A rental firm lends camera drones by the day to roof, bridge and power-line inspectors. It needs a quadcopter with a stabilised gimbal camera that also carries the customer's own instrument. Hirers are often new to it. They work in sun and light rain, land on hard ground and pack up in a hurry. The depot must return a damaged aircraft to stock the same day.

The firm already owns these packs and instruments:
- Battery: 22.2 V, 35 Ah, 200 × 90 × 75 mm, 2.65 kg.
- Instrument foot: four M3 screws on 76 × 50 mm, under the body, fed with battery voltage at up to 10 A.

| Need | Target or limit |
|---|---|
| Volume | 500 a year |
| Mass ready to fly, with battery | 6.35 kg |
| Payload; take-off mass | 5 kg; 11.5 kg at most |
| Hover with 1 kg aboard | 1 hour, at 750 W |
| Hover with 5 kg aboard | 30 minutes |
| Transport case, inside | 600 × 500 × 560 mm; nothing taken off, no tools |
| Camera view | straight down to 20° up; 140° to each side |
| Touchdown on concrete | 0.5 m/s at full take-off mass, no damage |
| Battery change in the field | no tools |
| Change of a broken arm at the depot | 30 minutes, hand tools, no soldering |
| Weather | light rain in flight |
| Production cost without battery | €3,500, of which tooling at most €100 over three years' output |

The maker is a general product firm. It has its own machining, sheet-metal and assembly shops, and regular suppliers for castings, forgings, plastics, rubber, composites, printed parts, springs, heat treatment, plating and electronics.

# The design

## What the loads are

- **Lift.** 11.5 kg weighs 113 N. I ask for 55 N a rotor: 220 N in all, 1.95 times the weight, for gusts and control.
- **Touchdown.** Buffers with 4 mm of stroke must take ½ × 11.5 × 0.5² = 1.44 J, plus 0.45 J from the weight. As a linear spring they peak at 2 × 1.89 / 0.004 = 945 N. That is about 470 N a leg, and 82 m/s² on everything aboard. The legs' own flex is left out.
- **Energy.** The pack holds 22.2 × 35 = 777 Wh, so an hour at 750 W almost empties it.

## Rotor size and how it packs

Hover power is worked at the target mass plus 1 kg, 7.35 kg, with 57% overall efficiency assumed.

| Choice | Option | Result |
|---|---|---|
| Rotors | 18 inch | 847 W: over the limit |
| | **24 inch** | 635 W |
| Arms | Fixed | 785 mm over the motors: too big for the case |
| | Unplugged | Fits, but leaves loose parts and open power contacts with hirers |
| | Folded sideways | Arms on one side overlap, so one pair needs another height and other parts |
| | **Folded down** | Fits, with four equal arms |
| Body | Cut plates with a rain cover | Many spacers, and the cover still needs moulds |
| | **Moulded hull** | One piece is structure and most of the rain cover |

The propellers are 610 mm across. Motors on a 710 mm square leave 100 mm between tips. A hanging arm reaches 380 mm below its hinge, which stands 412 mm above the floor, so it clears the ground by 32 mm with the legs on.

## An arm that hirers can't half-lock

Full thrust gives 55 N × 0.342 m = 18.8 N m at the hinge. Lift presses two pads on the arm socket against the bracket, so the latch carries no flight load. I estimate 18 MPa on the pads, still to be tested.

The latch holds the arm up on the ground. An arm with its rotor weighs about 0.59 kg, which is 2 N m and 110 N at the hook. At touchdown that rises to about 910 N. The hook's 6° face locks itself, and a spring drives it home. It bears on an eccentric pin that sets the lock by 0.4 mm each way.

The arm is a 25 × 23 mm carbon tube. At the socket's mouth it sees 55 × 288 / 435 mm³ = 36 MPa.

## Turning the rotors

At 55 N a rotor needs about 690 W at its shaft, with 70% rotor efficiency assumed. At 4,600 rpm that is 1.4 N m, against the motor's 2 N m peak. Hover at 11.5 kg takes about 0.7 N m, against 1.1 N m rated. No gearing is needed.

I buy stator and magnets as a frameless set and make base, bell and shaft, so that the motor screws straight onto the pod's roof. Thrust passes from the bell to the shaft's head, circlip, shim, lower 688 bearing and base. Each blade turns on a 6 mm pin held in both hub and cap. Its pull is an estimated 950 N. Half of that falls on the shear plane that the pin's tapped foot hollows: 475 N / 15.4 mm² = 31 MPa.

## Legs

A leg's foot pushes across the tube with 470 × sin 20° = 161 N. Over 361 mm that is 58 N m at the socket's mouth, or 133 MPa in the carbon tube. An aluminium plate inside the hull spreads the screws' pull.

## Steadying the camera

Three hollow direct-drive motors turn yaw, roll and pitch. The camera's weight is about 30 g, at most 15 mm off the pitch axis: 0.004 N m against 0.02 N m. The pitch motor and its arm put about 0.004 N m on the roll motor, also rated 0.02 N m. The yaw axis is vertical in hover, so its motor lifts nothing; it has 0.03 N m. Four silicone dampers carry the whole.

## What €100 of tooling buys

€100 × 1,500 aircraft is €150,000. Sixteen moulds then average €9,400, which means plain aluminium moulds and rules out die-casting tools. It also favours equal parts: one end cover serves nose and tail, and one set of arm mouldings serves all corners. Only the blades come in two hands.

| Pieces | Material | Process and what it asks |
|---|---|---|
| Hull, hinge brackets, arm and leg sockets, tee halves, pod shells, blades | PA6-GF30 | Moulded with draft; bores that must fit are finished in jigs |
| End covers, top cover, dome | ASA | Moulded; stands sunlight |
| Camera halves; lamp lens | PC-ABS; PC | Moulded |
| Upper deck, gimbal plate, hub cap, backing plates | Aluminium 6061-T6 | Laser-cut flat |
| Battery deck, gimbal arms | Aluminium 5052-H32 | Laser-cut and bent |
| Belly plate, avionics tray | Phenolic laminate | Routed; insulates, needs no mould |
| Motor base and bell; gimbal box, heat sink | Aluminium 6061-T6 | Turned; milled |
| Hub, latch | Aluminium 7075-T6 | Milled |
| Pins, motor shaft | Stainless 420 | Turned, hardened, ground |
| Latch spring | Stainless 304 | Coiled |
| Skid buffers | EPDM | Moulded with air cells |
| Power board | FR4, heavy copper | Board supplier |

Tubes, electronics, bearings, dampers, connectors and fasteners are bought.

## Leads through things that move

Arm leads pass through a foam plug that keeps rain out, above the hinge pin and down the tube. Folding draws 15 mm from slack under the upper deck. Gimbal looms run through the hollow motors.

## Building and mending it

Leg sockets, tray and brackets go onto the hull first, then the upper deck, arms, end covers, belly with gimbal, legs and battery deck. Propellers go on last. For a battery change, four quarter-turn heads free the top cover, then the plug and two straps come off. For an arm change, the satellite receiver and the battery deck come out, the arm unplugs and its hinge pin is pushed out.

## Check against the brief

| Target | Verdict |
|---|---|
| 6.35 kg | Missed: estimated 7.2 kg, since mouldings and motors are sized on the safe side. Thinner mouldings, lighter metal parts and stators only as short as full thrust allows must save 0.85 of the 4.55 kg beside the pack, to be worked out part by part and tested under load. Confirmed on the scales, that would also cure the next three misses: 5 kg then makes 11.35 kg, and hover with 1 kg takes 635 + 17 = 652 W without the instrument's supply |
| 5 kg payload within 11.5 kg | Missed: about 4.3 kg is left; mounts and drives are sized for 5 kg |
| 1 hour at 750 W | Power missed by estimate, hour to be tested: at 8.2 kg the rotors take about 750 W and electronics 17 W, just over the limit; 61 minutes to empty, no reserve. An instrument drawing its full 222 W would break the limit even at the target mass: does the firm count that in? |
| 30 minutes with 5 kg | Missed: 5 kg would make 12.2 kg, over the take-off limit; with 4.3 kg about 37 minutes, or 31 with the instrument drawing 10 A, to be tested |
| Instrument foot | Pattern met: four M3 inserts on 76 × 50 mm. Supply open: a 10 A fuse may blow at a steady 10 A in a warm hull, so its rating must be worked out |
| Case | Met: 498 mm over the buffers, about 410 mm over folded blades, 503 mm high |
| Camera view | Travel met: 90° down, 25° up, 160° each way. View missed at about 113° to each side, where a leg stands in the picture; 34° to 45° down between about 63° and 137°, where a skid does; and at 20° up toward the motor pods and their turning blades, centred at about 51° and 140°. Would the firm accept turning the nose toward such a subject, with blades still in the upper corners of a wide picture at 20° up? Legs that swing up in flight would add mass and still leave the pods in view |
| Touchdown | To be tested |
| Battery change | Met: knurled heads, straps and plug open by hand |
| Arm change | No soldering: met; 30 minutes: to be tested |
| Back in stock the same day | Arms, legs, belly and blades unscrew, but each repair has yet to be timed |
| Light rain | To be tested |
| Sun | ASA stands it; nylon, PC and PC-ABS outside need UV-stabilised grades, still to be specified |
| 500 a year | Not shown: machining and assembly hours for two aircraft a working day must be worked out |
| €3,500; €100 tooling | Not costed, which must be done before release; served by aluminium moulds, repeated parts, flat sheet and bought tubes |

Other weak spots:
- Full thrust draws 160 A. The battery connector is rated 150 A, and 250 A for 10 s only. Overheated, it could bring the aircraft down, so the autopilot, which reads the current from the power board, must be set to cut it to 150 A within 10 s, which the design doesn't provide for yet. That costs about 4% of full thrust and leaves 211 N, 1.87 times the weight.
- The lighter parts that the mass target needs aren't in the model below yet, and they hold up its release.
- A 5 kg payload sits 55 mm aft and moves the balance by about 23 mm, so the rear rotors work harder: about 0.8 N m each in hover, against 1.1 N m rated.
- The gimbal has no hard stop in yaw; its controller keeps it within 160° each way by the motor's angle sensor. Turned right round by hand while the power is off, it can still wind up the looms. A stop pin between gimbal box and yaw arm has to be added.

design.py (build123d, millimetres) builds the pieces and their assembly, and ends with product, the parts list, where each made piece names the folder of its shop programs. Its other words: bodies: what moves as one, the first standing still; joins: how the copies of a body hold; joints: a tree, each at 0 in the pose drawn; stops: copies that meet at the end of a range; springs: their two ends; cables: drawn only; order: each copy with the way it comes from, and how far; show: about six seconds of the product at work; carries: the load of its use; yearly: how many are made in a year; spec: the ratings, loads, sizes and flows of such a product; drives: what moves each axis; tools: tool points with their payload; balances: it walks, flies, swims or balances. Part 1 of 4:

FILE: design.py
"""Folding-arm inspection quadcopter with a three-axis gimbal camera. The nose points to -y."""

import functools
import math

from build123d import *


# Layout
MOTOR_SQUARE = 710
BELLY = 332  # underside of the hull above the floor; hull heights count from here
ARM_ANGLES = (-45, 45, 135, -135)  # front right, rear right, rear left, front left
ROTOR_ANGLES = (38, -47, 35, -49)
HINGE_R, HINGE_Z = 160, 80
ARM_RISE = 11  # tube axis above the hinge pin
ARM_REACH = MOTOR_SQUARE / math.sqrt(2) - HINGE_R
TUBE_D, SKID_D, TUBE_WALL = 25, 20, 1
WALL, DRAFT, DEEP_DRAFT = 2, 1, 0.6
M2_CLEAR, M25_CLEAR, M3_CLEAR, M4_CLEAR, M3_INSERT, M3_HEAD_ROOM, TAPPING_PILOT = 2.4, 2.9, 3.4, 4.5, 4, 6.2, 2.3
SLEEVE_BORE, SLEEVE_ROOM = 3.2, 0.2  # metal sleeves take the screws' preload off the nylon
SLEEVE_SHORT = 0.15  # each is so much shorter than the nylon round it, which its washer squeezes before it lands

# Hull
HULL_H, END_Y, WAIST_X, BULKHEAD_Y = 105, 120, 106, 132
HULL_CORNER = [(WAIST_X, 52), (120, 88), (88, END_Y)]
HULL_PLAN = [*HULL_CORNER, (54, END_Y), (44, BULKHEAD_Y)]
BELLY_X, COVE_X, COVE_R = 58, 61, 25
SPLAY = 20  # of the legs; the shoulder that they stand on is square to them
SHOULDER_X, SHOULDER_Z, SHOULDER_WALL = 105, 68, 3
RIM_H, LEDGE_Z, BELLY_SEAT = 9, 4.5, 2
RIM_POCKET, RIM_POCKET_X, RIM_PITCH, RIM_POCKETS = (9.5, 19), 51.2, 21, 12
HATCH = (66, 224)
PLINTH_Z, PLINTH_R = 75, 82
LIP_H, LIP_T = 4, 1.2  # hull and end covers rise inside the top cover's edge, so that rain runs past the seam
CELL, CELL_PITCH, CELL_LAST, CELL_ROWS = (13.4, 10), (16, 12.5), 139, 4  # waffle under the arm roots
GUSSET_YS, GUSSET_T, GUSSET_X, GUSSET_Z = (34, 45), 2.2, 73, 58
BOSS_D, BELLY_SCREW_X = 8, 38
BELLY_SCREWS = [(x, y) for x in (-BELLY_SCREW_X, BELLY_SCREW_X) for y in (-120, 0, 120)]
TRAY_POSTS = [(x, y) for x in (-49.5, 49.5) for y in (-84, 84)]
END_SCREW_X, END_SCREW_Z, END_SCREW_SEAT = 68, 72, 139
LOCK_YS, LOCK_Z = (-30, 44), 97  # the top cover's quarter-turn fasteners: unlike pairs, so that it goes on one way only
LOCK_RIM, LOCK_HEAD = (11, 0.6), (7.5, 3.5)  # diameter and height of the cup's rim and of the knurled head
LOCK_HOLE, LOCK_CUP_L, LOCK_STUD_D, LOCK_PIN, LOCK_GRIP, LOCK_EJECT = 8, 4.5, 4, (1.2, 6.4), 3.4, 5.5
LEG_RIB_Y, LEG_RIB_T, LEG_RIB = 28.6, 2.2, [(54.5, RIM_H - 1), (57.5, 62), (WAIST_X, 88)]  # inside, they carry the landing load from cove to wall
SWITCH_Z, SWITCH_HOLE, SWITCH_TRAVEL = 88, 12.2, 1.5  # the main switch, in the left wall
VENT_D, VENT_PITCH, VENT_ZS = 20, 28, (24, 52, 80)

# End covers: half widths at the hull and at the tip, by height
END_TIP, END_WALL, END_BLEND, BROW_BLEND = 175, 1.5, 8, 10
END_ROWS = [(0, 58, 53), (30, 59.5, 50), (53, 67, 47), (70, 83, 46), (86, 88.8, 49.5), (91, 89.5, 50), (HULL_H, 89.5, 51)]
END_PROFILE = [(135, 0), (145, 10), (171.5, 91), (172, HULL_H - 0.6)]
RECESS_FOOT, RECESS_TOP, RECESS_WIDTHS, RECESS_FLARE = (145.6, 13), (158, 69), (66, 44), 45
GRILLE_SLOT, GRILLE_PITCH, GRILLE_SLOTS = (3, 8), 5.5, 17

# Top cover and dome; heights count from the hull's rim
TOP_PLAN = [*HULL_CORNER, (53, 172)]
TOP_BAND, TOP_BAND_LEAN, TOP_OVERHANG, TOP_H, TOP_BLEND = 16, 1, 1, 47, 3
TOP_ROOF = [(80, 40), (95, 66), (66, 95), (36, 108)]
DOME_Y, DOME_FLATS, DOME_CORNER, DOME_LEAN, DOME_H, TURRET_H = -101, 82, 14, 12, 17, 49
DOME_SPIGOT = (1.8, 2.5)  # thickness and height; the dome is cemented on it all round
SPRUE_D, SPRUE_Y = 5, DOME_Y + 20  # its stub is left under the dome, as high as the spigot
LUG, LUG_RIB, TOP_WALL, LIP_PLAY = (2.5, 14, 15), 1.2, 1.4, 0.3

PLATE_T, INSIDE_R, CLINCH_HOLE = 1.5, 4, 4.2
BELLY_PLATE = (88, 250)
TRAY, TRAY_Z, SPACER_L = (108, 226), 16, 45
BATTERY, PAD_T = (90, 200, 75), 2
BATTERY_DECK_W, STOP_BEND, STOP_PAD = 110, 1.5, (60, 16)  # four padded walls are bent up round the pack and screwed to the upper deck
END_STOP, SIDE_STOP = (90, 13, (26, 8)), (67, 19, (28.5, 14))  # width, length of the flange and place of a screw on it
STOP_WINDOW, STOP_PIER, STOP_RELIEF = (7, 21), 13, 2.5  # lower and upper edge of each wall's window, and the metal beside it
STRAP_W, STRAP_T, STRAP_Y = 20, 1.2, 55
UPPER_DECK_PLAN = [(95, 54), (107, 64), (117, 87.5), (87, 117.5), (48, 144)]  # a ring that ties the four brackets
BATTERY_HATCH, BATTERY_HATCH_R = (BATTERY_DECK_W + 2, BATTERY[1] + 12), 12  # the battery deck lifts out through it
GUARD, GUARD_WALL, GUARD_Y = (5, 54), 1, 65  # rubber trim on the hatch's edge, where no flange covers it
DECK_PORT_Y = 124  # the satellite receiver's lead comes up here
DECK_KEY = (103, 10)  # tongues on which the lugs of a reversed top cover land: reach and width
BATTERY_DECK_Z = TRAY_Z + PLATE_T + SPACER_L
BATTERY_Z = BATTERY_DECK_Z + PLATE_T + PAD_T

# Avionics
AUTOPILOT, AUTOPILOT_Y, AUTOPILOT_SOCKETS = (77, 46, 39), -80, (58, 10)
RADIO, RADIO_Y = (70, 55, 16), 82
RECEIVER, RECEIVER_Y, RECEIVER_LUG = (30, 28, 14), -120, (8, 2)  # on two pillars, ahead of the pack; its lugs' width and thickness
BOARD, BOARD_T, BOARD_HOLES, STANDOFF_L = (84, 76), 1.6, (36, 66), 8
BATTERY_PADS, ARM_PADS = (34, 6), (32, 20, 28)  # x, then y of the poles
BATTERY_WIRE_HOLE, ARM_PIN_HOLE = 5.5, 2.8
PAYLOAD_POLES, PAYLOAD_PIN_HOLE, BOARD_PLUGS = 5, 1.8, (7, 32)  # an XT30 socket in the middle of the board; JST GH plugs
TRAY_PORT, TRAY_PORT_Y = (50, 10), 47
PLUG, PLUG_X, PLUG_POLES, PLUG_FLANGE, PLUG_SCREW_PITCH = (12, 24, 14), 64, 10, (44, 2.5), 35
GROMMET_Y, GROMMET_Z = -104, 26
GROMMET_HOLE, GROMMET_BORE, GROMMET_D, GROMMET_LIP = 16, 12, 21, 2  # the gimbal's plugs pass it
ARM_PLUG, ARM_PLUG_LATCH, BARB = (8, 17, 8), (0.8, 5), 0.5  # the latch's thickness and width
AERIALS, AERIAL_HOLE, AERIAL_L = [(-17, -24), (17, -24)], 5, 36
PAYLOAD_SOCKET, PAYLOAD_SOCKET_AT, PAYLOAD_SOCKET_PITCH = (12, 20, 10), (24, 0), 29
PAYLOAD_HOLES = [(x, y) for x in (-BELLY_SCREW_X, BELLY_SCREW_X) for y in (30, 80)]  # M3 inserts in the hull

# Arm hinge; x runs out along the arm from the pin
BRACKET_W, FORK_W, BRACKET_BACK, STOP_X, CHEEK_DROP = 40, 25, -44, 14, 9
STOP_PAD_T = 0.3  # pads on the socket's face, which lean as the cheeks' drafted ends do and bear on them all over
HEEL_T, HEEL_DROP = 4.2, 13.5  # the stop of the folded arm, backed by the hull
BRACKET_FOOT, BRACKET_TOP, BRACKET_WALL = PLINTH_Z - HINGE_Z, HULL_H - HINGE_Z, 3
BRACKET_BOLTS = [(CELL_LAST - k * CELL_PITCH[0] - HINGE_R, y) for k in (0, 1) for y in (-CELL_PITCH[1], CELL_PITCH[1])]
CHEEK_POCKET, CHEEK_PITCH, CHEEK_POCKET_DEPTH = (5.6, 5.8), (7.5, 7.7), 3
PIN_POCKET = [(-9.3, -11.5), (-7.6, -11.5), (-0.6, -7), (8.7, -7), (11.3, -1), (11.3, 7.8), (-9.3, 7.8)]
PIN_D, PIN_THREAD, PIN_RUNOUT, PIN_CHAMFER = 6, 9, 2, 0.3
PIN_GRIP = 0.05  # the pin is tight in the nylon ears: the hinge has no play, and its friction, about 2 N m, keeps a folded arm down
BRACKET_SLEEVE, BRACKET_WASHER, COLUMN_D = (6, 33), (9, 0.8), 9  # diameter and length; the bolts are tightened to 1 N m
PLINTH_ROOF = BRACKET_SLEEVE[1] + SLEEVE_SHORT - (HULL_H - PLINTH_Z)
DUCT_FOAM, DUCT_FOAM_SQUEEZE = (10, 22), 1.5  # thickness and width
CATCH, CATCH_PIN, LATCH_PIN, DOWEL_PRESS, KNURL_L = (1, 20.3), (5, 36), (4, 16), 0.03, 3  # pins as diameter and length
CATCH_TIP, CATCH_CAM, CATCH_THROW, CATCH_SLOT = (3, 7), (4, 18), 0.4, (0.8, 1)  # the hook bears on an eccentric, which is turned to set the lock
SOCKET_END, SOCKET_FLOOR, BORE_LEAD_IN = 54, 3.5, 0.6
ROOT_KEY_X, KEY_HOLE = 48, 3.05  # the key screws fit the tube closely, which sets the rotor upright
SOCKET_SECTION, SOCKET_BLEND, SOCKET_BEVEL = [(6, -16.5), (16.6, -7), (16.6, 7), (6, 17)], 9, 2.2
EAR_R, EAR_T, EAR_Y = 8.5, 4.2, 12.4
SLIT, JAW_W, CLAMP_DROP, CLAMP_XS = 2.2, 11, 19.6, (26, 45)
LEAD_HOLE, LEAD_GRIP_L, LEAD_GRIP_SQUEEZE = 16, 8, 0.9
LEAD_D, POWER_D, PHASE_D, LOOM_D, SIGNAL_D, THIN_D = 5.6, 3.6, 2.6, 3, 2.2, 1.4
ARM_LEADS = [(-3.5, -1, POWER_D), (3.5, -1, POWER_D), (0, 3, SIGNAL_D)]  # from the tube's axis
LATCH_PIVOT, LATCH_T, LATCH_PLAY, LATCH_BELLY, LATCH_TOP = (24, 30), 8, 0.3, 3.8, 35.2
LATCH_RIB, LATCH_RIB_TOP, LATCH_RIB_XS = 4, 34.6, (29, 46)  # the ribs guard the tail from the sides
LATCH_REST = 0.5  # under the belly: the hook can follow the pin 3 degrees further as the joint wears, and no more
HOOK_WEDGE, HOOK_REACH, HOOK_THROAT, HOOK_NOSE, HOOK_R = 6, 1.5, 4.5, 4, 2.3
HOOK_RAMP = [(18, 4.5), (34, 7.2)]  # slope and length, from the tip to the nose
LATCH_TAIL, SPRING_X, SPRING_D, SPRING_WIRE, SPRING_FREE, SPRING_SEAT = (44, 31.8), 36, 6, 0.7, 10.6, 1.9
FOLD_RANGE, LATCH_RANGE = 90, 11.7

# Pod; the origin is where the motor's axis meets the tube's
POD_R, POD_H, POD_W, POD_WALL, POD_DEPTH, POD_BLEND = 38, 29, 36, 2.2, 17, 4
MOTOR_SEAT, SCOOP_Z, SCOOP_X, SCOOP_R, SCOOP_BLEND = 24, 21.5, 33, 9, 1.5
SCOOP_VENT, SCOOP_VENT_Y = (22, 9), 23.5  # air for the motor, up through its base
SLEEVE_R, SLEEVE_END, TUBE_STOP = 16.5, -101, -44
SLEEVE_GROOVES, SLEEVE_GROOVE_W, SLEEVE_GROOVE_R = (-80, -66), 6, 14.9
NECK_ROWS = [(-64, 16.2, 16.2), (-47, 17.2, 17.4), (-38, 17.7, 21), (-30, 17.7, 26)]
KEEL_SECTION, KEEL_START = [(POD_W / 2, 0), (17.7, -9), (12.5, -POD_DEPTH)], [(16, 0), (14.5, -6), (6, -14.5)]
KEEL_X, KEEL_THROAT = -34, [(15.2, 0), (14.6, -7.4), (9.8, -14.3)]
TOE_X, TOE_W, TOE_DEPTH = (12, 31), 30, 23
POD_SCREWS = [(x, y) for x in (-18, 18) for y in (-21, 21)]
SLEEVE_SCREWS = [(x, y) for x in (-87, -59) for y in (-16.8, 16.8)]
POD_BOSS_D, POD_BOSS_DROP, SLEEVE_BOSS_D, SLEEVE_SCREW_SEAT, CLAMP_GAP, KEY_SCREW_X = 10.5, 9.5, 9, -4, 0.3, -73
POD_SLEEVE, POD_WASHER = (4.5, 30), (7, 0.5)  # diameter and length; the screws are tightened to 0.8 N m
POD_SCREW_SEAT = MOTOR_SEAT - POD_SLEEVE[1] - SLEEVE_SHORT
GUTTER_RS, GUTTER_DEPTH = (13.5, 22), 0.8  # in the roof over the controller: it leads what drips through the motor to the scoops' vents
CUP_FLOOR, CUP_FLOOR_R, CUP_KNEE, CUP_WALL = 15.6, 8, 19, 1.5  # the roof's closed cup round the shaft's end and circlip
SEAL_X, SEAL_BORE, SEAL_L, SEAL_LEDGE, SEAL_SQUEEZE, SEAL_LEAD_R = 21.5, 10.4, 4.5, 1, 0.3, 2.4  # the motor's leads pass the roof in a rubber seal
LENS_W, LENS_H, LENS_BACK, LENS_CORNER = 13, 20, 33.5, 3
SINK, SINK_X, SINK_Z, SINK_CORNER = (52, 24, 1.5), -8, -11, 2
FIN_L, FIN_T, FIN_GAP, FIN_H, FINS = 36, 1, 3, 9, 6  # their window is the pod's drain
ESC_SCREW_PITCH, ESC_BOARD, ESC_LIFT, ESC_BOSS_D, ESC_INSERT = 44, (64, 27, 1.6), 1.8, 6.5, (3.5, 4)
BULLET_D, BULLET_L, BULLET_RISE, PHASE_PITCH = 5, 8, 2.8, 6  # sockets for 3.5 mm plugs
PHASE_SOCKET_X, SUPPLY_SOCKET, SIGNAL_SOCKET = 6, (-25, 8), (-16, 4)  # from the sink's middle: x; x and y; x and height

# Motor 6209, 24 slots and 28 magnets; heights count from the base's seat
BASE_R, BASE_T, BASE_LIP_R, BASE_LIP_T = 31, 4.5, 35.2, 1.5
TOWER_D, TOWER_H, SPIGOT_H, STATOR_Z, STATOR_SHOULDER = 22, 18, 4.5, 7.5, 26
BASE_VENT_W, BASE_VENT_R, BASE_VENT_SPAN = 14, 21.5, 28  # curved slots; degrees between their end centres
BEARING_D, BEARING_W, BEARING_LAND, SHAFT_D, WAVE_H = 16, 5, 13, 8, 0.9  # bearing 688
BEARING_PRESS = 0.01  # with retaining compound, which holds the outer rings when the tower is hot
PRELOAD_WASHER = (8.2, 10.6, 0.2)  # a wave washer that lifts the bell against the circlip
SHIM = (8.1, 10, 0.5)  # between circlip and inner ring: the circlip's lugs pass clear of the outer ring
STATOR_D, STATOR_H, SLOTS, MAGNETS, AIR_GAP, GLUE_GAP = 62, 9, 24, 28, 0.5, 0.04
BELL_D, BELL_BORE, BELL_Z, BELL_WEB, BELL_TOP, BELL_BOSS_D, BELL_H, BELL_BEVEL = 75, 72, 6, 20, 22, 26, 26, 1.5
RING_Z, RING_H, RING_LEDGE = 6.5, 11, 1
BELL_VENT_D, BELL_VENT_R, BELL_VENTS = 15, 24.5, 8
SHAFT_HEAD_D, SHAFT_HEAD_H, SHAFT_PRESS, SHAFT_PLAY, SHAFT_TAIL = 11, 2, 0.03, 0.01, 2.2
SHAFT_BORE, SHAFT_BORE_DEPTH = 5, 28
CIRCLIP_GROOVE, CIRCLIP_SLOT, CIRCLIP_T = 7.6, 0.9, 0.8  # DIN 471 for a shaft of 8

# Propeller, 24 inch; blade rows are station from the pivot, trailing edge, leading edge, pitch angle, thickness
HUB_T, HUB_BLOCK, HUB_END_R, HUB_SCREW_PITCH, CAP_T, PIVOT_R = 4, 22, 8, 13, 3, 24
PIVOT_D, PIVOT_PLAY, PIVOT_FLOAT, PIVOT_HEAD, PIVOT_THREAD = 6, 0.03, 0.05, (9, 1.5), 8  # the pin is borne in reamed holes of hub and cap
EYE_R, EYE_T, BLADE_BUSH_D = 11, 6, 8
BLADE_WASHER, BLADE_SPRING = (6.2, 14, 0.5), (8.4, 12, 0.2)  # a PTFE washer over the eye and a wave washer under it
BLADE_SPRING_ROOM, BLADE_SPRING_SQUEEZE = 0.7, 0.2  # 40 N, 0.06 N m: a folded blade stays, and a turning one finds its line
BLADE_ROOT = [(5, -8.5, 8.5, 0, 5.6), (13, -10, 10, 4, 5)]
BLADE_ROWS = [(27, -27, 16, 14, 4.2), (60, -27, 20, 16, 3.8), (105, -24, 17, 14, 3.2), (155, -20, 14, 11, 2.7),
              (205, -17, 12, 9, 2.2), (245, -15, 10, 8, 1.9), (268, -14, 7, 7, 1.6), (281, -13, 1, 7, 1.4)]
BLADE_CAMBER, BLADE_NOSE = 0.035, 0.3
BLADE_EDGE = 0.8  # the thinnest trailing edge that fills
HUB_GAP = BLADE_SPRING_ROOM + EYE_T + BLADE_WASHER[2]
BLADE_RANGE = (-101.5, 102.5)  # between the corners of the hub's block

# Landing gear
TRACK, SKID_L = 464, 360
BUFFER_D, BUFFER_L, BUFFER_END, BUFFER_NECK, BUFFER_BORE = 34, 42, 4, (32.4, 12), 19.5
BUFFER_CELL_D, BUFFER_CELL_R, BUFFER_CELLS = 3.8, 13, 14  # air cells, which give it 4 of stroke
TEE_L, TEE_H, TEE_WALL, TEE_WEB, LEG_FOOT = 84, 44, 3, 3.6, 13
TEE_COLLAR, TEE_WAIST = 12, 0.7  # the leg's boss is so much slimmer under its collar
LEG_PEG_D, LEG_PEG_Z = 4, 22  # the tee's pegs stand in holes of the leg
LEG_BOLT_Z, LEG_BOLT_PAD = -20, (8, 33)  # a bolt through socket and leg, on flats
TEE_SCREWS = [(y, z) for z, reach in ((18, 21), (37, 20)) for y in (-reach, reach)]
SKID_BOLTS, SKID_BOLT_SEAT = (-28, 28), 12.4
LEG_SOCKET_L, LEG_SOCKET_D, FLANGE_T, FLANGE_X, FLANGE_W, LEG_CLAMP_X = 42, 31, 5, (-24, 11), 54, -19
LEG_SEAT_X, LEG_RELIEF = -18, 9  # inboard of the seat the flange falls away from the cove
LEG_BOLTS = [(x, y) for x in (-13, 4) for y in (-21, 21)]
BACKING_X, BACKING_T = (-18, 9), 6
LEG_L = (SHOULDER_X - TRACK / 2) * -math.sin(math.radians(SPLAY)) + (BELLY + SHOULDER_Z - BUFFER_D / 2) * math.cos(math.radians(SPLAY))

# Gimbal
GIMBAL_Y, GIMBAL_YAW, GIMBAL_PITCH = -68, -20, -18
YAW_RANGE, ROLL_RANGE, PITCH_RANGE = 160, 30, (-90, 25)
DAMPERS, DAMPER_L, DAMPER_NECK = [(x, y) for x in (-14, 14) for y in (-26, 26)], 17, 4.5
DAMPER_WAIST = 2.6  # in 30 Shore A the gimbal bounces at 20 Hz, half the rotors' slowest hover
GIMBAL_PLATE, BOX_W, BOX_H, BOX_R, BOX_PORT_D, BOX_PORT_Z = (54, 64), 38, 20, 4.5, 11, 9
BOX_POCKET, BOX_POCKET_R, BOX_SCREW_PITCH, BOX_THREAD, BOX_LEAD_X = 35.2, 11, 32, 6, -9.5
BOX_SLOT, BOX_SLOT_Z = (13, 1.5), 6
CARD, CARD_PROUD, CARD_GRIP = (11, 15, 1), 0.5, 0.04  # microSD; the holder's contacts press on it
CARD_HOLDER, READER_BOARD, READER_SCREWS = (13.8, 14, 2), (24, 1), [(-9.5, -11), (9.5, -11)]  # behind the slot; its board's width and thickness
PORT_BUSH_BORE = 9.8  # every hole that a loom passes in metal has a nylon liner; these two pass the plugs
CONTROLLER, THERMAL_PAD_T = (22, 31, 2.2), 0.5
YAW_MOTOR, TILT_MOTOR = (26, 18.5, 7), (22, 12, 3.5)  # diameter, height, base
GIMBAL_SCREW_PITCH, GIMBAL_BORE, BUSH_BORE = 10, 5, 4.2
LINK_T, LINK_W, LINK_BEND = 2.5, 16, 5
CAMERA_R, CAMERA_W, BARREL_R, BARREL_L, CAMERA_WALL, WINDOW_R = 17, 30, 13.5, 33, 1.8, 7.5
CAMERA_SCREWS = [(10, -7.5), (10, 7.5)]
ROLL_LINK = (CAMERA_W / 2 + TILT_MOTOR[1], 19.5)  # from each motor's axis to the inside of the other leg
YAW_LINK = (ROLL_LINK[1] + LINK_T + TILT_MOTOR[1], 26)

BASE = (Align.CENTER, Align.CENTER, Align.MIN)
HANG = (Align.CENTER, Align.CENTER, Align.MAX)
X, Y, Z = Vector(1, 0, 0), Vector(0, 1, 0), Vector(0, 0, 1)


def mirrored(half):
    """A closed outline from its right half, which is given from the bottom up."""
    return [*half, *((-x, y) for x, y in reversed(half))]


def quartered(quarter):
    """A closed outline from its first quadrant."""
    return mirrored([*((x, -y) for x, y in reversed(quarter)), *quarter])


def grid(x_pitch, y_pitch):
    return [(x * x_pitch / 2, y * y_pitch / 2) for x in (-1, 1) for y in (-1, 1)]


def outline(points, plane=Plane.XY, inset=0):
    with BuildSketch(plane) as sketch:
        Polygon(*points, align=None)
        if inset:
            offset(amount=-inset, kind=Kind.INTERSECTION)
    return sketch.sketch


def drafted(sketch, amount, angle):
    """An extrusion whose sides lean in by the angle, or out if it is negative."""
    solids = []
    for face in sketch.faces():
        way = face.normal_at() * amount
        prism = Solid.extrude(face, way)
        sides = prism.faces().filter_by(lambda f: abs(f.normal_at().dot(way)) < 1e-4)
        solids.append(prism.draft(sides, Plane(face.center(), z_dir=way), angle))
    return solids


def drill(holes):
    """Cuts holes, each as mouth, direction, diameter and depth, in the part that is being built."""
    add([Solid.make_cylinder(d / 2, depth, Plane(at, z_dir=along)) for at, along, d, depth in holes], mode=Mode.SUBTRACT)


def cored(holes):
    """The same holes, moulded on pins with draft."""
    taper = math.tan(math.radians(DEEP_DRAFT)) / 2
    add([Solid.make_cone(d / 2 + taper * depth, d / 2 - taper * depth, depth, Plane(at, z_dir=along)) for at, along, d, depth in holes], mode=Mode.SUBTRACT)


def turned(profile, axis=Axis.Z):
    """A solid of revolution from points of radius and height."""
    with BuildPart() as part:
        across = X if axis.direction != X else Y
        revolve(outline(profile, Plane((0, 0, 0), x_dir=across, z_dir=across.cross(axis.direction))), axis)
    return part.part


# ---------------------------------------------------------------- body

LEG_ROOT = Pos(TRACK / 2, 0, BUFFER_D / 2 - BELLY) * Rot(0, -SPLAY, 0) * Pos(0, 0, LEG_L)
END_LEAN = math.tan(math.radians(DEEP_DRAFT))
SIDE_LEAN = math.atan2(COVE_X - BELLY_X, SHOULDER_Z - (SHOULDER_X - COVE_X) * math.tan(math.radians(SPLAY)))
GROMMETS = [Plane((s * (BELLY_X + GROMMET_Z * math.tan(SIDE_LEAN)), GROMMET_Y, GROMMET_Z), z_dir=(-s * math.cos(SIDE_LEAN), 0, math.sin(SIDE_LEAN))) for s in (-1, 1)]


def wall_seat(side, y, z):
    """A place on the outside of the hull's waist."""
    return Plane((side * (WAIST_X - (HULL_H - z) * END_LEAN), y, z), x_dir=Y, z_dir=(side, 0, -END_LEAN))


SWITCH = wall_seat(-1, 0, SWITCH_Z)
LOCKS = [wall_seat(side, y, LOCK_Z) for side in (1, -1) for y in LOCK_YS]
HULL_HOLES = [
    (SWITCH.origin, -SWITCH.z_dir, SWITCH_HOLE, WALL + 1),
    *((seat.origin, seat.z_dir, GROMMET_HOLE, WALL + 1) for seat in GROMMETS),
    *(((x, s * END_Y, END_SCREW_Z), -s * Y, M3_INSERT, 11) for x in (-END_SCREW_X, END_SCREW_X) for s in (-1, 1)),
    *((seat.origin + seat.z_dir, -seat.z_dir, LOCK_HOLE, WALL + 2) for seat in LOCKS),
    *(((k * VENT_PITCH, s * BULKHEAD_Y, z), -s * Y, VENT_D, 5) for k in (-1, 0, 1) for z in VENT_ZS for s in (-1, 1)),
    *(((root * Pos(x, y)).position, Plane(root).z_dir, M4_CLEAR, 5) for root in (LEG_ROOT, Rot(0, 0, 180) * LEG_ROOT) for x, y in LEG_BOLTS),
]


def on_all_corners(corner):
    side = [*corner, *(s.mirror(Plane.XZ) for s in corner)]
    return [*side, *(s.mirror(Plane.YZ) for s in side)]


def hull_body(inset=0):
    """The hull's outside, or with an inset the room in it."""
    lift, slope = inset / WALL * SHOULDER_WALL / math.cos(math.radians(SPLAY)), math.tan(math.radians(SPLAY))
    cove_x, floor = COVE_X - inset, LEDGE_Z - WALL + inset
    keel = [(BELLY_PLATE[0] / 2 - inset / 10, floor), (BELLY_PLATE[0] / 2, RIM_H - WALL + inset), (BELLY_X - inset + 0.5, RIM_H - WALL + inset)] if inset else [(BELLY_X, 0)]
    side = [*keel, (cove_x, SHOULDER_Z + lift - (SHOULDER_X - cove_x) * slope), (SHOULDER_X, SHOULDER_Z + lift), (130, SHOULDER_Z + lift), (130, HULL_H + 1)]
    with BuildPart() as body:
        with BuildSketch(Plane.XZ) as section:
            Polygon(*mirrored(side), align=None)
            fillet(section.vertices().filter_by(lambda v: abs(abs(v.X) - cove_x) < 0.01), COVE_R - inset)
        extrude(amount=BULKHEAD_Y + 5, both=True)
        add(drafted(outline(quartered(HULL_PLAN), Plane.XY.offset(HULL_H), inset), -HULL_H - 1, DEEP_DRAFT), mode=Mode.INTERSECT)
    return body.part


def plinths(inset=0):
    """The blocks inside the corners that the hinge brackets stand on."""
    with BuildSketch(Plane.XY.offset(PLINTH_Z - inset)) as top:
        with Locations(Rot(0, 0, 45) * Pos(PLINTH_R + inset, 0)):
            Rectangle(80, BRACKET_W - 2 * inset, align=(Align.MIN, Align.CENTER))
        with Locations((COVE_X + 0.8 + inset, 0)):
            Rectangle(200, 200, align=Align.MIN, mode=Mode.INTERSECT)
    return on_all_corners(drafted(top.sketch, -55, -DEEP_DRAFT))


def bracket_gaps():
    with BuildSketch(Plane.XY.offset(PLINTH_Z)) as foot:
        with Locations(Rot(0, 0, 45) * Pos(CELL_LAST, 0)):
            Rectangle(110, BRACKET_W + 0.4, align=(Align.MIN, Align.CENTER))
    return on_all_corners(drafted(foot.sketch, HULL_H + LIP_H - PLINTH_Z + 1, -DEEP_DRAFT))


def hull_lips():
    """They stand on the inner edge of each side wall, from bracket to bracket."""
    rim = Plane.XY.offset(HULL_H)
    with BuildPart() as lips:
        add(drafted(outline(quartered(HULL_PLAN), rim, WALL - LIP_T), LIP_H, DRAFT))
        add(drafted(outline(quartered(HULL_PLAN), rim, WALL), LIP_H, -DEEP_DRAFT), mode=Mode.SUBTRACT)
        Box(2 * WAIST_X - 10, 3 * BULKHEAD_Y, 2 * HULL_H, align=BASE, mode=Mode.SUBTRACT)
    return lips.part


def gussets():
    """Ribs up the cove, on both sides of each leg."""
    rows = [(RIM_H, BELLY_X - 0.5, BELLY_X + 1, GUSSET_T - 1), (GUSSET_Z, COVE_X - 0.5, GUSSET_X, GUSSET_T)]
    return on_all_corners([Solid.make_loft([Wire.make_polygon([(a, y - t / 2, z), (b, y - t / 2, z), (b, y + t / 2, z), (a, y + t / 2, z)]) for z, a, b, t in rows], ruled=True) for y in GUSSET_YS])


def leg_ribs():
    """Ribs across the shoulder, at both ends of each backing plate."""
    (x, foot), top = LEG_RIB[0], LEG_RIB[-1][1]
    with BuildPart() as rib:
        with BuildSketch(Plane.XY.offset(top), mode=Mode.PRIVATE) as crest:
            with Locations((x - 1, LEG_RIB_Y)):
                Rectangle(WAIST_X, LEG_RIB_T - 0.6, align=(Align.MIN, Align.CENTER))
        add(drafted(crest.sketch, foot - top, -DEEP_DRAFT))
        extrude(outline([*LEG_RIB, (WAIST_X, foot)], Plane.XZ), amount=2 * LEG_RIB_Y, both=True, mode=Mode.INTERSECT)
    return on_all_corners([rib.part])


def waffle():
    with BuildSketch(Plane.XY.offset(PLINTH_Z - PLINTH_ROOF)) as cells:
        with Locations(Rot(0, 0, 45) * Pos(CELL_LAST - CELL_PITCH[0] * (CELL_ROWS - 1) / 2, 0)):
            with GridLocations(*CELL_PITCH, CELL_ROWS, 3):
                Rectangle(*CELL)
        with Locations((COVE_X + 3.5, 0)):
            Rectangle(200, 200, align=Align.MIN, mode=Mode.INTERSECT)
    return on_all_corners(drafted(cells.sketch, -45, -DEEP_DRAFT))


@functools.cache
def hull_moulding():
    with BuildPart() as room:
        add(hull_body(WALL))
        add(plinths(), mode=Mode.SUBTRACT)
        add(leg_ribs(), mode=Mode.SUBTRACT)
        for spots, top in ((BELLY_SCREWS + PAYLOAD_HOLES, RIM_H + 1), (TRAY_POSTS, TRAY_Z)):
            with Locations(*((x, y, top) for x, y in spots)):
                Cone(BOSS_D / 2 + 0.25, BOSS_D / 2, top - BELLY_SEAT, align=HANG, mode=Mode.SUBTRACT)
        with BuildSketch(Plane.XY.offset(END_SCREW_Z + 4), mode=Mode.PRIVATE) as pads:  # pads for the end covers' inserts
            with Locations(*grid(2 * END_SCREW_X, 2 * (END_Y - 3))):
                Rectangle(7, 7)
        add(drafted(pads.sketch, -25, -DEEP_DRAFT), mode=Mode.SUBTRACT)
    with BuildPart() as hull:
        add(hull_body())
        add(gussets())
        add(room.part, mode=Mode.SUBTRACT)
        add(hull_lips())
        add(bracket_gaps(), mode=Mode.SUBTRACT)
        add(waffle(), mode=Mode.SUBTRACT)
        with BuildSketch(mode=Mode.PRIVATE) as pockets:  # ribbed belly rim
            with GridLocations(2 * RIM_POCKET_X, RIM_PITCH, 2, RIM_POCKETS):
                Rectangle(*RIM_POCKET)
            add(outline(quartered(HULL_PLAN), inset=WALL + 1.2), mode=Mode.INTERSECT)
        add(drafted(pockets.sketch, RIM_H - WALL, 2 * DRAFT), mode=Mode.SUBTRACT)
        with BuildSketch():
            RectangleRounded(BELLY_PLATE[0] + 0.6, BELLY_PLATE[1] + 0.6, INSIDE_R)
        extrude(amount=BELLY_SEAT, mode=Mode.SUBTRACT)
        with BuildSketch():
            RectangleRounded(*HATCH, INSIDE_R)
        extrude(amount=RIM_H, mode=Mode.SUBTRACT)
        drill(((x, y, 0), Z, M3_INSERT, RIM_H + 2) for x, y in BELLY_SCREWS + PAYLOAD_HOLES)
        drill(((x, y, TRAY_Z), -Z, M3_INSERT, TRAY_Z - RIM_H) for x, y in TRAY_POSTS)
        drill(((Rot(0, 0, a) * Pos(HINGE_R + x, y, PLINTH_Z)).position, -Z, BRACKET_SLEEVE[0] + SLEEVE_ROOM, PLINTH_ROOF + 1) for a in ARM_ANGLES for x, y in BRACKET_BOLTS)
    return hull.part


def make_hull():
    with BuildPart() as hull:
        add(hull_moulding())
        drill(HULL_HOLES)
    return hull.part


def end_section(y, column, inset):
    side = [(row[column] - inset, row[0]) for row in END_ROWS]
    side[0], side[-1] = (side[0][0], -2), (side[-1][0], HULL_H + 2)
    with BuildSketch(Plane.XZ.offset(y)) as section:
        with BuildLine():
            cheek = Spline(*side[:-1], tangents=((0, 1), (0, 1)))
            Polyline((0, -2), side[0])
            Polyline(cheek @ 1, side[-1], (0, HULL_H + 2))
            mirror(about=Plane.YZ)
        make_face()
    return section.sketch


def end_recess(grow=0):
    (y0, z0), (y1, z1) = RECESS_FOOT, RECESS_TOP
    up = Vector(0, y0 - y1, z1 - z0)
    floor = Plane((0, -y0, z0), x_dir=X, z_dir=X.cross(up)).offset(-grow)
    with BuildPart() as recess:
        with BuildSketch(floor) as panel:
            Polygon(*mirrored([(RECESS_WIDTHS[0] / 2 + grow / 2, 0), (RECESS_WIDTHS[1] / 2 + grow / 2, up.length + grow / 2)]), align=None)
            fillet(panel.vertices(), 2)
        extrude(amount=10 + grow, taper=-RECESS_FLARE)
    return recess.part


def end_body(inset=0):
    """An end cover's outside, or with an inset the room in it, which is open to the hull, above and below."""
    past = 1 if inset else 0
    foot, chin, brow, crown = (Vector(1.1 * inset - y, z + (inset / 2 if z < 20 else 0)) for y, z in END_PROFILE)
    below, above = (end + (end - brow) / 2 for end in (chin, crown))
    toe = Vector(foot.X + inset / 2 + past, -past)
    back = [(-END_Y + past, HULL_H + past), (-END_Y + past + HULL_H * END_LEAN, -past)]
    with BuildPart() as body:
        loft([end_section(END_Y - 3, 1, 1.25 * inset), end_section(END_TIP, 2, 1.25 * inset)])
        with BuildSketch(Plane.YZ) as face:
            Polygon(below, brow, above, (0, above.Y), (0, below.Y), align=None)
            fillet(face.vertices().sort_by_distance(brow)[0], BROW_BLEND)
        extrude(amount=100, both=True, mode=Mode.INTERSECT)
        fillet(body.edges().filter_by(lambda e: e.center().Y < chin.X and abs((e % 0.5).Z) > 0.5), END_BLEND - inset)
        extrude(outline([toe, toe + (chin - toe) * 4, (-END_TIP, crown.Y + 2 * past), *back], Plane.YZ), amount=100, both=True, mode=Mode.INTERSECT)
        add(end_recess(inset), mode=Mode.SUBTRACT)
    return body.part


def end_lip(inset, hollow=None):
    """Follows the inside of the top cover's band, so far in from its outside."""
    root, crest, fall = HULL_H - 2, HULL_H + LIP_H, (END_TIP - END_Y) * END_LEAN
    lean = math.degrees(math.atan2(TOP_BAND_LEAN, TOP_BAND))
    with BuildPart() as lip:
        add(drafted(Pos(0, 0, root) * top_section(0, inset), 2 * LIP_H, lean))
        if hollow:
            add(drafted(Pos(0, 0, root) * top_section(0, hollow), 2 * LIP_H, lean), mode=Mode.SUBTRACT)
        extrude(outline([(-END_Y, root + fall), (-END_Y, crest + fall), (-END_TIP, crest), (-END_TIP, root)], Plane.YZ), amount=100, both=True, mode=Mode.INTERSECT)
    return lip.part


@functools.cache
def make_end_cover():
    foot = END_Y - (HULL_H - END_SCREW_Z) * END_LEAN + 0.05
    with BuildPart() as room:
        add(end_body(END_WALL))
        with Locations(*((x, 0, END_SCREW_Z) for x in (-END_SCREW_X, END_SCREW_X))):
            add(turned([(0, -END_TIP), (5.2, -END_TIP), (4.7, WALL - END_SCREW_SEAT), (3.8, WALL - END_SCREW_SEAT), (3.5, -foot), (0, -foot)], Axis.Y), mode=Mode.SUBTRACT)
    with BuildPart() as cover:
        add(end_body())
        add(room.part, mode=Mode.SUBTRACT)
        add(end_lip(TOP_WALL + LIP_PLAY, TOP_WALL + LIP_PLAY + LIP_T))
        with Locations(*((x, 0, END_SCREW_Z) for x in (-END_SCREW_X, END_SCREW_X))):
            add(turned([(0, -END_TIP), (3.6, -END_TIP), (M3_HEAD_ROOM / 2, -END_SCREW_SEAT), (M3_CLEAR / 2 - 0.05, -END_SCREW_SEAT), (M3_CLEAR / 2 + 0.2, 2 - END_Y), (0, 2 - END_Y)], Axis.Y), mode=Mode.SUBTRACT)
        with BuildSketch(Plane.XZ.offset(END_PROFILE[0][0] - 4)):  # fins in the chin
            with GridLocations(GRILLE_PITCH, 0, GRILLE_SLOTS, 1):
                Rectangle(GRILLE_SLOT[0], 2 * GRILLE_SLOT[1])
        extrude(amount=14, taper=-DEEP_DRAFT, mode=Mode.SUBTRACT)
    return cover.part


def hexagon(z, flats):
    with BuildSketch(Plane.XY.offset(z)) as sketch:
        RegularPolygon(flats / 2, 6, major_radius=False)
        fillet(sketch.vertices(), DOME_CORNER + (flats - DOME_FLATS) / 2)
    return sketch.sketch


def top_section(z, inset):
    """The outline at a height; its nose and tail corners are rounded like the end covers'."""
    band = TOP_BAND - 0.6 * inset
    share = max(z - band, 0) / (TOP_H - inset - band)
    plan = [(x + share * (u - x), y + share * (v - y)) for (x, y), (u, v) in zip(TOP_PLAN, TOP_ROOF)]
    step = (1 - share) * (inset - TOP_OVERHANG + TOP_BAND_LEAN * min(max(z / band, 0), 1)) + share * inset / 3
    with BuildSketch() as section:
        add(outline(quartered(plan), inset=step))
        fillet(section.vertices().group_by(lambda v: round(abs(v.Y), 2))[-1], END_BLEND - step)
    return section.sketch


def top_body(inset=0):
    """The top cover's outside, or with an inset the room under it: an upright band, a blend and the roof."""
    band = TOP_BAND - 0.6 * inset
    rim, below, above, roof = (Pos(0, 0, z) * top_section(z, inset) for z in (-inset / 2, band - TOP_BLEND, band + TOP_BLEND, TOP_H - inset))
    with BuildPart() as body:
        loft([rim, below], ruled=True)
        loft([below, Pos(0, 0, band) * top_section(band + TOP_BLEND / 4, inset), above])
        loft([above, roof], ruled=True)
        with Locations((0, DOME_Y)):
            add(Solid.make_loft([hexagon(z, flats - 2 * inset).wire() for z, flats in ((TOP_BAND, DOME_FLATS + 10), (TURRET_H - inset, DOME_FLATS + 1))]))
    return body.part


LUG_FACE = LOCK_CUP_L + 0.05  # from the hull's outside
LUG_HOLES = [(seat.offset(-LOCK_CUP_L).origin - Z * HULL_H, -seat.z_dir, LOCK_HOLE, LUG[0] + 2) for seat in LOCKS]


def cover_lugs():
    """Blades that hang inside the hull's walls, each tied to the cover's band by a rib above the lip."""
    tip = WAIST_X - LUG_FACE - LUG[2] * END_LEAN
    with BuildPart() as lugs:
        with BuildSketch(Plane.XY.offset(-LUG[2])):
            with Locations(*((tip, y) for y in LOCK_YS)):
                Rectangle(*LUG[:2], align=(Align.MAX, Align.CENTER))
        extrude(amount=LUG[2] + TOP_H, taper=-DEEP_DRAFT)
        with BuildSketch(Plane.XY.offset(LIP_H + 1)):
            with Locations(*((tip - 1, y) for y in LOCK_YS)):
                Rectangle(2 * LUG_FACE, LUG_RIB, align=(Align.MIN, Align.CENTER))
        extrude(amount=TOP_H / 2, taper=-DEEP_DRAFT)
        mirror(about=Plane.YZ)
        with BuildPart(mode=Mode.INTERSECT):
            add(top_body(WALL / 4))
            Box(2 * WAIST_X, 2 * WAIST_X, LUG[2], align=HANG)
    return lugs.part


@functools.cache
def top_cover_moulding():
    spigot = DOME_FLATS - 2 * TOP_WALL - 2 * GLUE_GAP
    bore = spigot - 2 * DOME_SPIGOT[0]
    with BuildPart() as turret_ring:
        extrude(hexagon(TURRET_H, spigot), amount=DOME_SPIGOT[1], taper=DOME_LEAN)
        extrude(hexagon(TURRET_H, bore), amount=DOME_SPIGOT[1], taper=-DRAFT, mode=Mode.SUBTRACT)
    with BuildPart() as window:  # the satellite receiver stands up through it
        extrude(hexagon(TURRET_H, bore), amount=-TOP_WALL)
        split(bisect_by=Plane.XZ, keep=Keep.TOP)
    with BuildPart() as cover:
        add(top_body())
        add(top_body(TOP_WALL), mode=Mode.SUBTRACT)
        add(cover_lugs())
        with Locations((0, DOME_Y)):
            add(turret_ring.part)
            add(window.part, mode=Mode.SUBTRACT)
        with Locations((0, SPRUE_Y, TURRET_H)):
            Cylinder(SPRUE_D / 2, DOME_SPIGOT[1], align=BASE)
    return cover.part


def make_top_cover():
    with BuildPart() as cover:
        add(top_cover_moulding())
        drill(LUG_HOLES)
    return cover.part


def dome_body(inset=0):
    with BuildPart() as body:
        extrude(hexagon(0, DOME_FLATS - 2 * inset), amount=DOME_H - inset, taper=DOME_LEAN)
        fillet(body.edges().group_by(Axis.Z)[-1], 4 - inset)
    return body.part


@functools.cache
def make_dome():
    with BuildPart() as dome:
        add(dome_body())
        add(dome_body(TOP_WALL), mode=Mode.SUBTRACT)
    return dome.part


# ---------------------------------------------------------------- decks

GIMBAL_DAMPERS = [(x, GIMBAL_Y + y) for x, y in DAMPERS]
DECK_BOLTS = [tuple((Rot(0, 0, a) * Pos(HINGE_R + x, y)).position)[:2] for a in ARM_ANGLES for x, y in BRACKET_BOLTS]
PLUG_SCREWS = [(PLUG_X, s * PLUG_SCREW_PITCH / 2) for s in (-1, 1)]
STOP_X_REACH, STOP_Y_REACH = (side / 2 + PAD_T for side in BATTERY[:2])
FLANGE_Z, STOP_TURN = HULL_H + PLATE_T - BATTERY_DECK_Z, PLATE_T + STOP_BEND
STOP_H = FLANGE_Z - STOP_BEND - STOP_TURN  # between the bends
STOPS = [(0, STOP_Y_REACH, END_STOP), (180, STOP_Y_REACH, END_STOP), (90, STOP_X_REACH, SIDE_STOP), (270, STOP_X_REACH, SIDE_STOP)]  # rear, front, left, right
FLANGE_HOLES = [tuple((Rot(0, 0, turn) * Pos(s * x, reach + STOP_TURN + y)).position)[:2] for turn, reach, (_, _, (x, y)) in STOPS for s in (-1, 1)]
RECEIVER_POSTS, FLANGE_SCREWS = FLANGE_HOLES[2:4], FLANGE_HOLES[:2] + FLANGE_HOLES[4:]  # the receiver's pillars hold the front flange
PAYLOAD_SOCKET_SCREWS = [(PAYLOAD_SOCKET_AT[0], PAYLOAD_SOCKET_AT[1] + s * PAYLOAD_SOCKET_PITCH / 2) for s in (-1, 1)]


def holes_in_sketch(*patterns):
    for spots, d in patterns:
        with Locations(*spots):
            Circle(d / 2, mode=Mode.SUBTRACT)


def make_belly_plate():
    with BuildPart() as plate:
        with BuildSketch():
            RectangleRounded(*BELLY_PLATE, INSIDE_R)
            with Locations(PAYLOAD_SOCKET_AT):
                RectangleRounded(*PAYLOAD_SOCKET[:2], 2, mode=Mode.SUBTRACT)
            holes_in_sketch((BELLY_SCREWS + PAYLOAD_HOLES + PAYLOAD_SOCKET_SCREWS, M3_CLEAR), (GIMBAL_DAMPERS, DAMPER_NECK), (AERIALS, AERIAL_HOLE))
        extrude(amount=PLATE_T)
    return plate.part


def make_avionics_tray():
    with BuildPart() as tray:
        with BuildSketch():
            RectangleRounded(*TRAY, 2 * INSIDE_R)
            with Locations((0, -TRAY_PORT_Y), (0, TRAY_PORT_Y)):
                RectangleRounded(*TRAY_PORT, INSIDE_R, mode=Mode.SUBTRACT)
            RectangleRounded(76, 50, 2 * INSIDE_R, mode=Mode.SUBTRACT)  # air under the power board
            with Locations((0, AUTOPILOT_Y), (0, RADIO_Y)):
                RectangleRounded(48, 28, 2 * INSIDE_R, mode=Mode.SUBTRACT)
            holes_in_sketch((TRAY_POSTS, M3_CLEAR), (grid(*BOARD_HOLES), M3_CLEAR))
        extrude(amount=PLATE_T)
    return tray.part


def battery_deck_floor():
    """The flat part, between the bends."""
    bay = (BATTERY_DECK_W - 2 * (STOP_X_REACH - STOP_TURN), SIDE_STOP[0] + 2 * STOP_RELIEF)
    with BuildSketch() as floor:
        RectangleRounded(BATTERY_DECK_W, 2 * (STOP_Y_REACH - STOP_BEND - INSIDE_R), 2 * INSIDE_R)
        with GridLocations(BATTERY_DECK_W, 0, 2, 1):  # bays for the leads
            RectangleRounded(*bay, 1, mode=Mode.SUBTRACT)
        fillet(floor.vertices().filter_by(lambda v: abs(v.Y) < STRAP_Y and abs(v.X) > BATTERY_DECK_W / 2 - 1), INSIDE_R)
        Rectangle(END_STOP[0], 2 * (STOP_Y_REACH - STOP_BEND))
        Rectangle(2 * (STOP_X_REACH - STOP_BEND), SIDE_STOP[0])
        with Locations(*grid(BATTERY[0] + STRAP_T, 2 * STRAP_Y)):
            SlotOverall(STRAP_W + 6, 5, rotation=90, mode=Mode.SUBTRACT)
        with GridLocations(0, 60, 1, 3):
            RectangleRounded(58, 48, 2 * INSIDE_R, mode=Mode.SUBTRACT)
        holes_in_sketch((TRAY_POSTS, M3_CLEAR))
    return floor.sketch


def stop_wall(stop):
    """One upright wall, between its bends."""
    low, high = STOP_WINDOW
    with BuildSketch() as wall:
        Rectangle(stop[0], STOP_H, align=(Align.CENTER, Align.MIN))
        with Locations((0, (low + high) / 2)):
            RectangleRounded(stop[0] - 2 * STOP_PIER, high - low, INSIDE_R, mode=Mode.SUBTRACT)
    return wall.sketch


def stop_flange(stop):
    """What lies on the upper deck, from the end of its bend; those at the sides are forked round the battery socket."""
    width, length, (x, y) = stop
    with BuildSketch() as flange:
        Rectangle(width, length, align=(Align.CENTER, Align.MIN))
        if stop == SIDE_STOP:
            with Locations((0, PLUG_X - PLUG[0] / 2 - 1 - STOP_X_REACH - STOP_TURN)):
                RectangleRounded(PLUG_FLANGE[0] + 2, length, 1, align=(Align.CENTER, Align.MIN), mode=Mode.SUBTRACT)
        fillet(flange.vertices().group_by(Axis.Y)[-1], INSIDE_R)
        holes_in_sketch(([(-x, y), (x, y)], M3_CLEAR))
    return flange.sketch


def battery_stop(reach, stop):
    """A wall with its two bends and its flange, on the side of +y."""
    with BuildPart() as wall:
        extrude(Plane.XZ.offset(-reach) * Pos(0, STOP_TURN) * stop_wall(stop), amount=PLATE_T, dir=Y)
        foot, *_, head = wall.faces().sort_by(Axis.Z)
        revolve(foot, Axis((0, reach - STOP_BEND, STOP_TURN), -X), 90)
        revolve(head, Axis((0, reach + STOP_TURN, FLANGE_Z - STOP_BEND), -X), 90)
        extrude(Pos(0, reach + STOP_TURN, FLANGE_Z) * stop_flange(stop), amount=PLATE_T, dir=Z)
    return wall.part

def make_battery_deck():
    with BuildPart() as deck:
        extrude(battery_deck_floor(), amount=PLATE_T)
        for turn, reach, stop in STOPS:
            with Locations(Rot(0, 0, turn)):
                add(battery_stop(reach, stop))
    return deck.part


def make_upper_deck():
    with BuildPart() as deck:
        with BuildSketch() as flat:
            Polygon(*quartered(UPPER_DECK_PLAN), align=None)
            fillet(flat.vertices(), INSIDE_R)
            with Locations((0, -LOCK_YS[0])):
                RectangleRounded(2 * DECK_KEY[0], DECK_KEY[1], 2)
            RectangleRounded(*BATTERY_HATCH, BATTERY_HATCH_R, mode=Mode.SUBTRACT)
            with Locations((PLUG_X + PLUG[0] / 2 + 1, 0)):  # the battery socket slides in from the hatch, with its leads on
                RectangleRounded(2 * PLUG[0], PLUG[1] + 0.6, 1, align=(Align.MAX, Align.CENTER), mode=Mode.SUBTRACT)
            holes_in_sketch((DECK_BOLTS + PLUG_SCREWS + FLANGE_HOLES, CLINCH_HOLE), ([(0, -DECK_PORT_Y)], BOX_PORT_D))
        extrude(amount=PLATE_T)
    return deck.part


def make_power_board():
    with BuildPart() as board:
        with BuildSketch():
            RectangleRounded(*BOARD, INSIDE_R)
            holes_in_sketch((grid(*BOARD_HOLES), 3.2), *((grid(2 * ARM_PADS[0], 2 * y), ARM_PIN_HOLE) for y in ARM_PADS[1:]),
                            ([(BATTERY_PADS[0], s * BATTERY_PADS[1]) for s in (-1, 1)], BATTERY_WIRE_HOLE), ([(s * PAYLOAD_POLES / 2, 0) for s in (-1, 1)], PAYLOAD_PIN_HOLE))
        extrude(amount=BOARD_T)
    return board.part


# ---------------------------------------------------------------- arm hinge

BRACKET_HOLES = [
    ((0, -BRACKET_W / 2, 0), Y, PIN_D, BRACKET_W),
    *(((CATCH[0], -s * BRACKET_W / 2, CATCH[1]), s * Y, d - DOWEL_PRESS, BRACKET_W / 4) for s, d in ((-1, CATCH_PIN[0]), (1, CATCH_TIP[0]))),
    *(((x, y, BRACKET_TOP), -Z, BRACKET_SLEEVE[0] - DOWEL_PRESS, BRACKET_TOP - BRACKET_FOOT) for x, y in BRACKET_BOLTS),
]
SOCKET_TOP = ARM_RISE + SOCKET_SECTION[-1][1]
CLAMP_Z = ARM_RISE - CLAMP_DROP
SOCKET_HOLES = [
    ((0, -FORK_W / 2, 0), Y, PIN_D, FORK_W),
    ((LATCH_PIVOT[0], -LATCH_PIN[1] / 2 - 1, LATCH_PIVOT[1]), Y, LATCH_PIN[0] - DOWEL_PRESS, LATCH_PIN[1] + 2),
    ((ROOT_KEY_X, 0, SOCKET_TOP), -Z, M3_INSERT, 6),
    *(((x, -JAW_W / 2, CLAMP_Z), Y, M3_CLEAR, JAW_W / 2) for x in CLAMP_XS),
    *(((x, JAW_W / 2, CLAMP_Z), -Y, M3_INSERT, JAW_W / 2) for x in CLAMP_XS),
    ((SPRING_X, 0, SOCKET_TOP), -Z, SPRING_D + 0.2, SPRING_SEAT),
]
TUBE_BORE = ((SOCKET_END, 0, ARM_RISE), -X, TUBE_D, SOCKET_END - STOP_X - SOCKET_FLOOR)


def bracket_channel(grow=0):
    """What is open from above: the fork, and behind it the way of the leads."""
    half, lip = FORK_W / 2 + grow, -CHEEK_DROP - grow
    with BuildPart() as channel:
        extrude(outline(quartered([(20, half)]), Plane((lip + 20, 0, -HEEL_DROP))), amount=BRACKET_TOP + HEEL_DROP + 1, taper=-DEEP_DRAFT)
        with BuildSketch(Plane.XY.offset(BRACKET_FOOT + BRACKET_WALL - grow)):
            with Locations((grow - CHEEK_DROP - BRACKET_WALL - 1, 0)):
                Rectangle(50, BRACKET_W - 2 * BRACKET_WALL + 2 * grow, align=(Align.MAX, Align.CENTER))
                Rectangle(10, 2 * half - 2, align=(Align.MIN, Align.CENTER))
        extrude(amount=BRACKET_TOP - BRACKET_FOOT, taper=-DEEP_DRAFT)
    return channel.part


def stop_face(z):
    """Where the cheeks end and the socket's pads begin."""
    return STOP_X - STOP_PAD_T - (BRACKET_TOP - z) * END_LEAN, z


def bracket_body():
    lip = -CHEEK_DROP - HEEL_T
    side = [(BRACKET_BACK + 0.4, BRACKET_FOOT), (lip, BRACKET_FOOT), (lip + 0.1, -HEEL_DROP), (2 - CHEEK_DROP, -HEEL_DROP), (0, -CHEEK_DROP),
            (STOP_X - 4, -CHEEK_DROP), stop_face(0), stop_face(BRACKET_TOP), (BRACKET_BACK, BRACKET_TOP)]
    with BuildPart() as body:
        extrude(outline(side, Plane.XZ), amount=BRACKET_W / 2, both=True)
    return body.part


@functools.cache
def bracket_moulding():
    with BuildPart() as bracket:
        add(bracket_body())
        with BuildPart(mode=Mode.SUBTRACT):
            add(bracket_channel())
            with BuildSketch(Plane.XY.offset(BRACKET_TOP)):  # bolt columns, tied to the walls
                with Locations(*BRACKET_BOLTS):
                    Circle(COLUMN_D / 2)
                with Locations(*((x, y + math.copysign(COLUMN_D / 2, y)) for x, y in BRACKET_BOLTS)):
                    Rectangle(COLUMN_D - 2, COLUMN_D / 2)
            extrude(amount=BRACKET_FOOT - BRACKET_TOP, taper=-DEEP_DRAFT, mode=Mode.SUBTRACT)
        with BuildPart(mode=Mode.PRIVATE) as pockets:
            with BuildSketch(Plane.XZ.offset(BRACKET_W / 2), mode=Mode.PRIVATE) as cells:
                Polygon(*PIN_POCKET, align=None)
                Circle(PIN_D / 2 + WALL, mode=Mode.SUBTRACT)
                Rectangle(WALL, 4 * PIN_D, mode=Mode.SUBTRACT)
                with Locations((CATCH[0], CATCH[1] - CHEEK_PITCH[1] / 2)):
                    with GridLocations(*CHEEK_PITCH, 3, 2):
                        Rectangle(*CHEEK_POCKET)
                Circle(PIN_D / 2 - 0.3)  # cored, then drilled through
            add(drafted(cells.sketch, -CHEEK_POCKET_DEPTH, 2 * DRAFT))
            mirror(about=Plane.XZ)
        add(pockets.part, mode=Mode.SUBTRACT)
        cored(((x, y, BRACKET_TOP), -Z, BRACKET_SLEEVE[0] - 1, BRACKET_TOP - BRACKET_FOOT) for x, y in BRACKET_BOLTS)
    return bracket.part


def make_hinge_bracket():
    with BuildPart() as bracket:
        add(bracket_moulding())
        drill(BRACKET_HOLES)
    return bracket.part


def latch_groove():
    """The latch lies in it; its floor is the stop of the latch when no pin holds up the hook."""
    floor, end = LATCH_PIVOT[1] - LATCH_BELLY - LATCH_REST, LATCH_PIVOT[0] + 7
    with BuildPart() as groove:
        extrude(outline([(STOP_X, floor), (end - 3, floor + 0.15), (end, SOCKET_TOP), (STOP_X, SOCKET_TOP)], Plane.XZ), amount=LATCH_T, both=True)
        with BuildSketch(Plane.YZ.offset(end), mode=Mode.PRIVATE) as section:
            Rectangle(LATCH_T + LATCH_PLAY, 4 * SOCKET_TOP)
        add(drafted(section.sketch, STOP_X - end, -DEEP_DRAFT), mode=Mode.INTERSECT)
    return groove.part
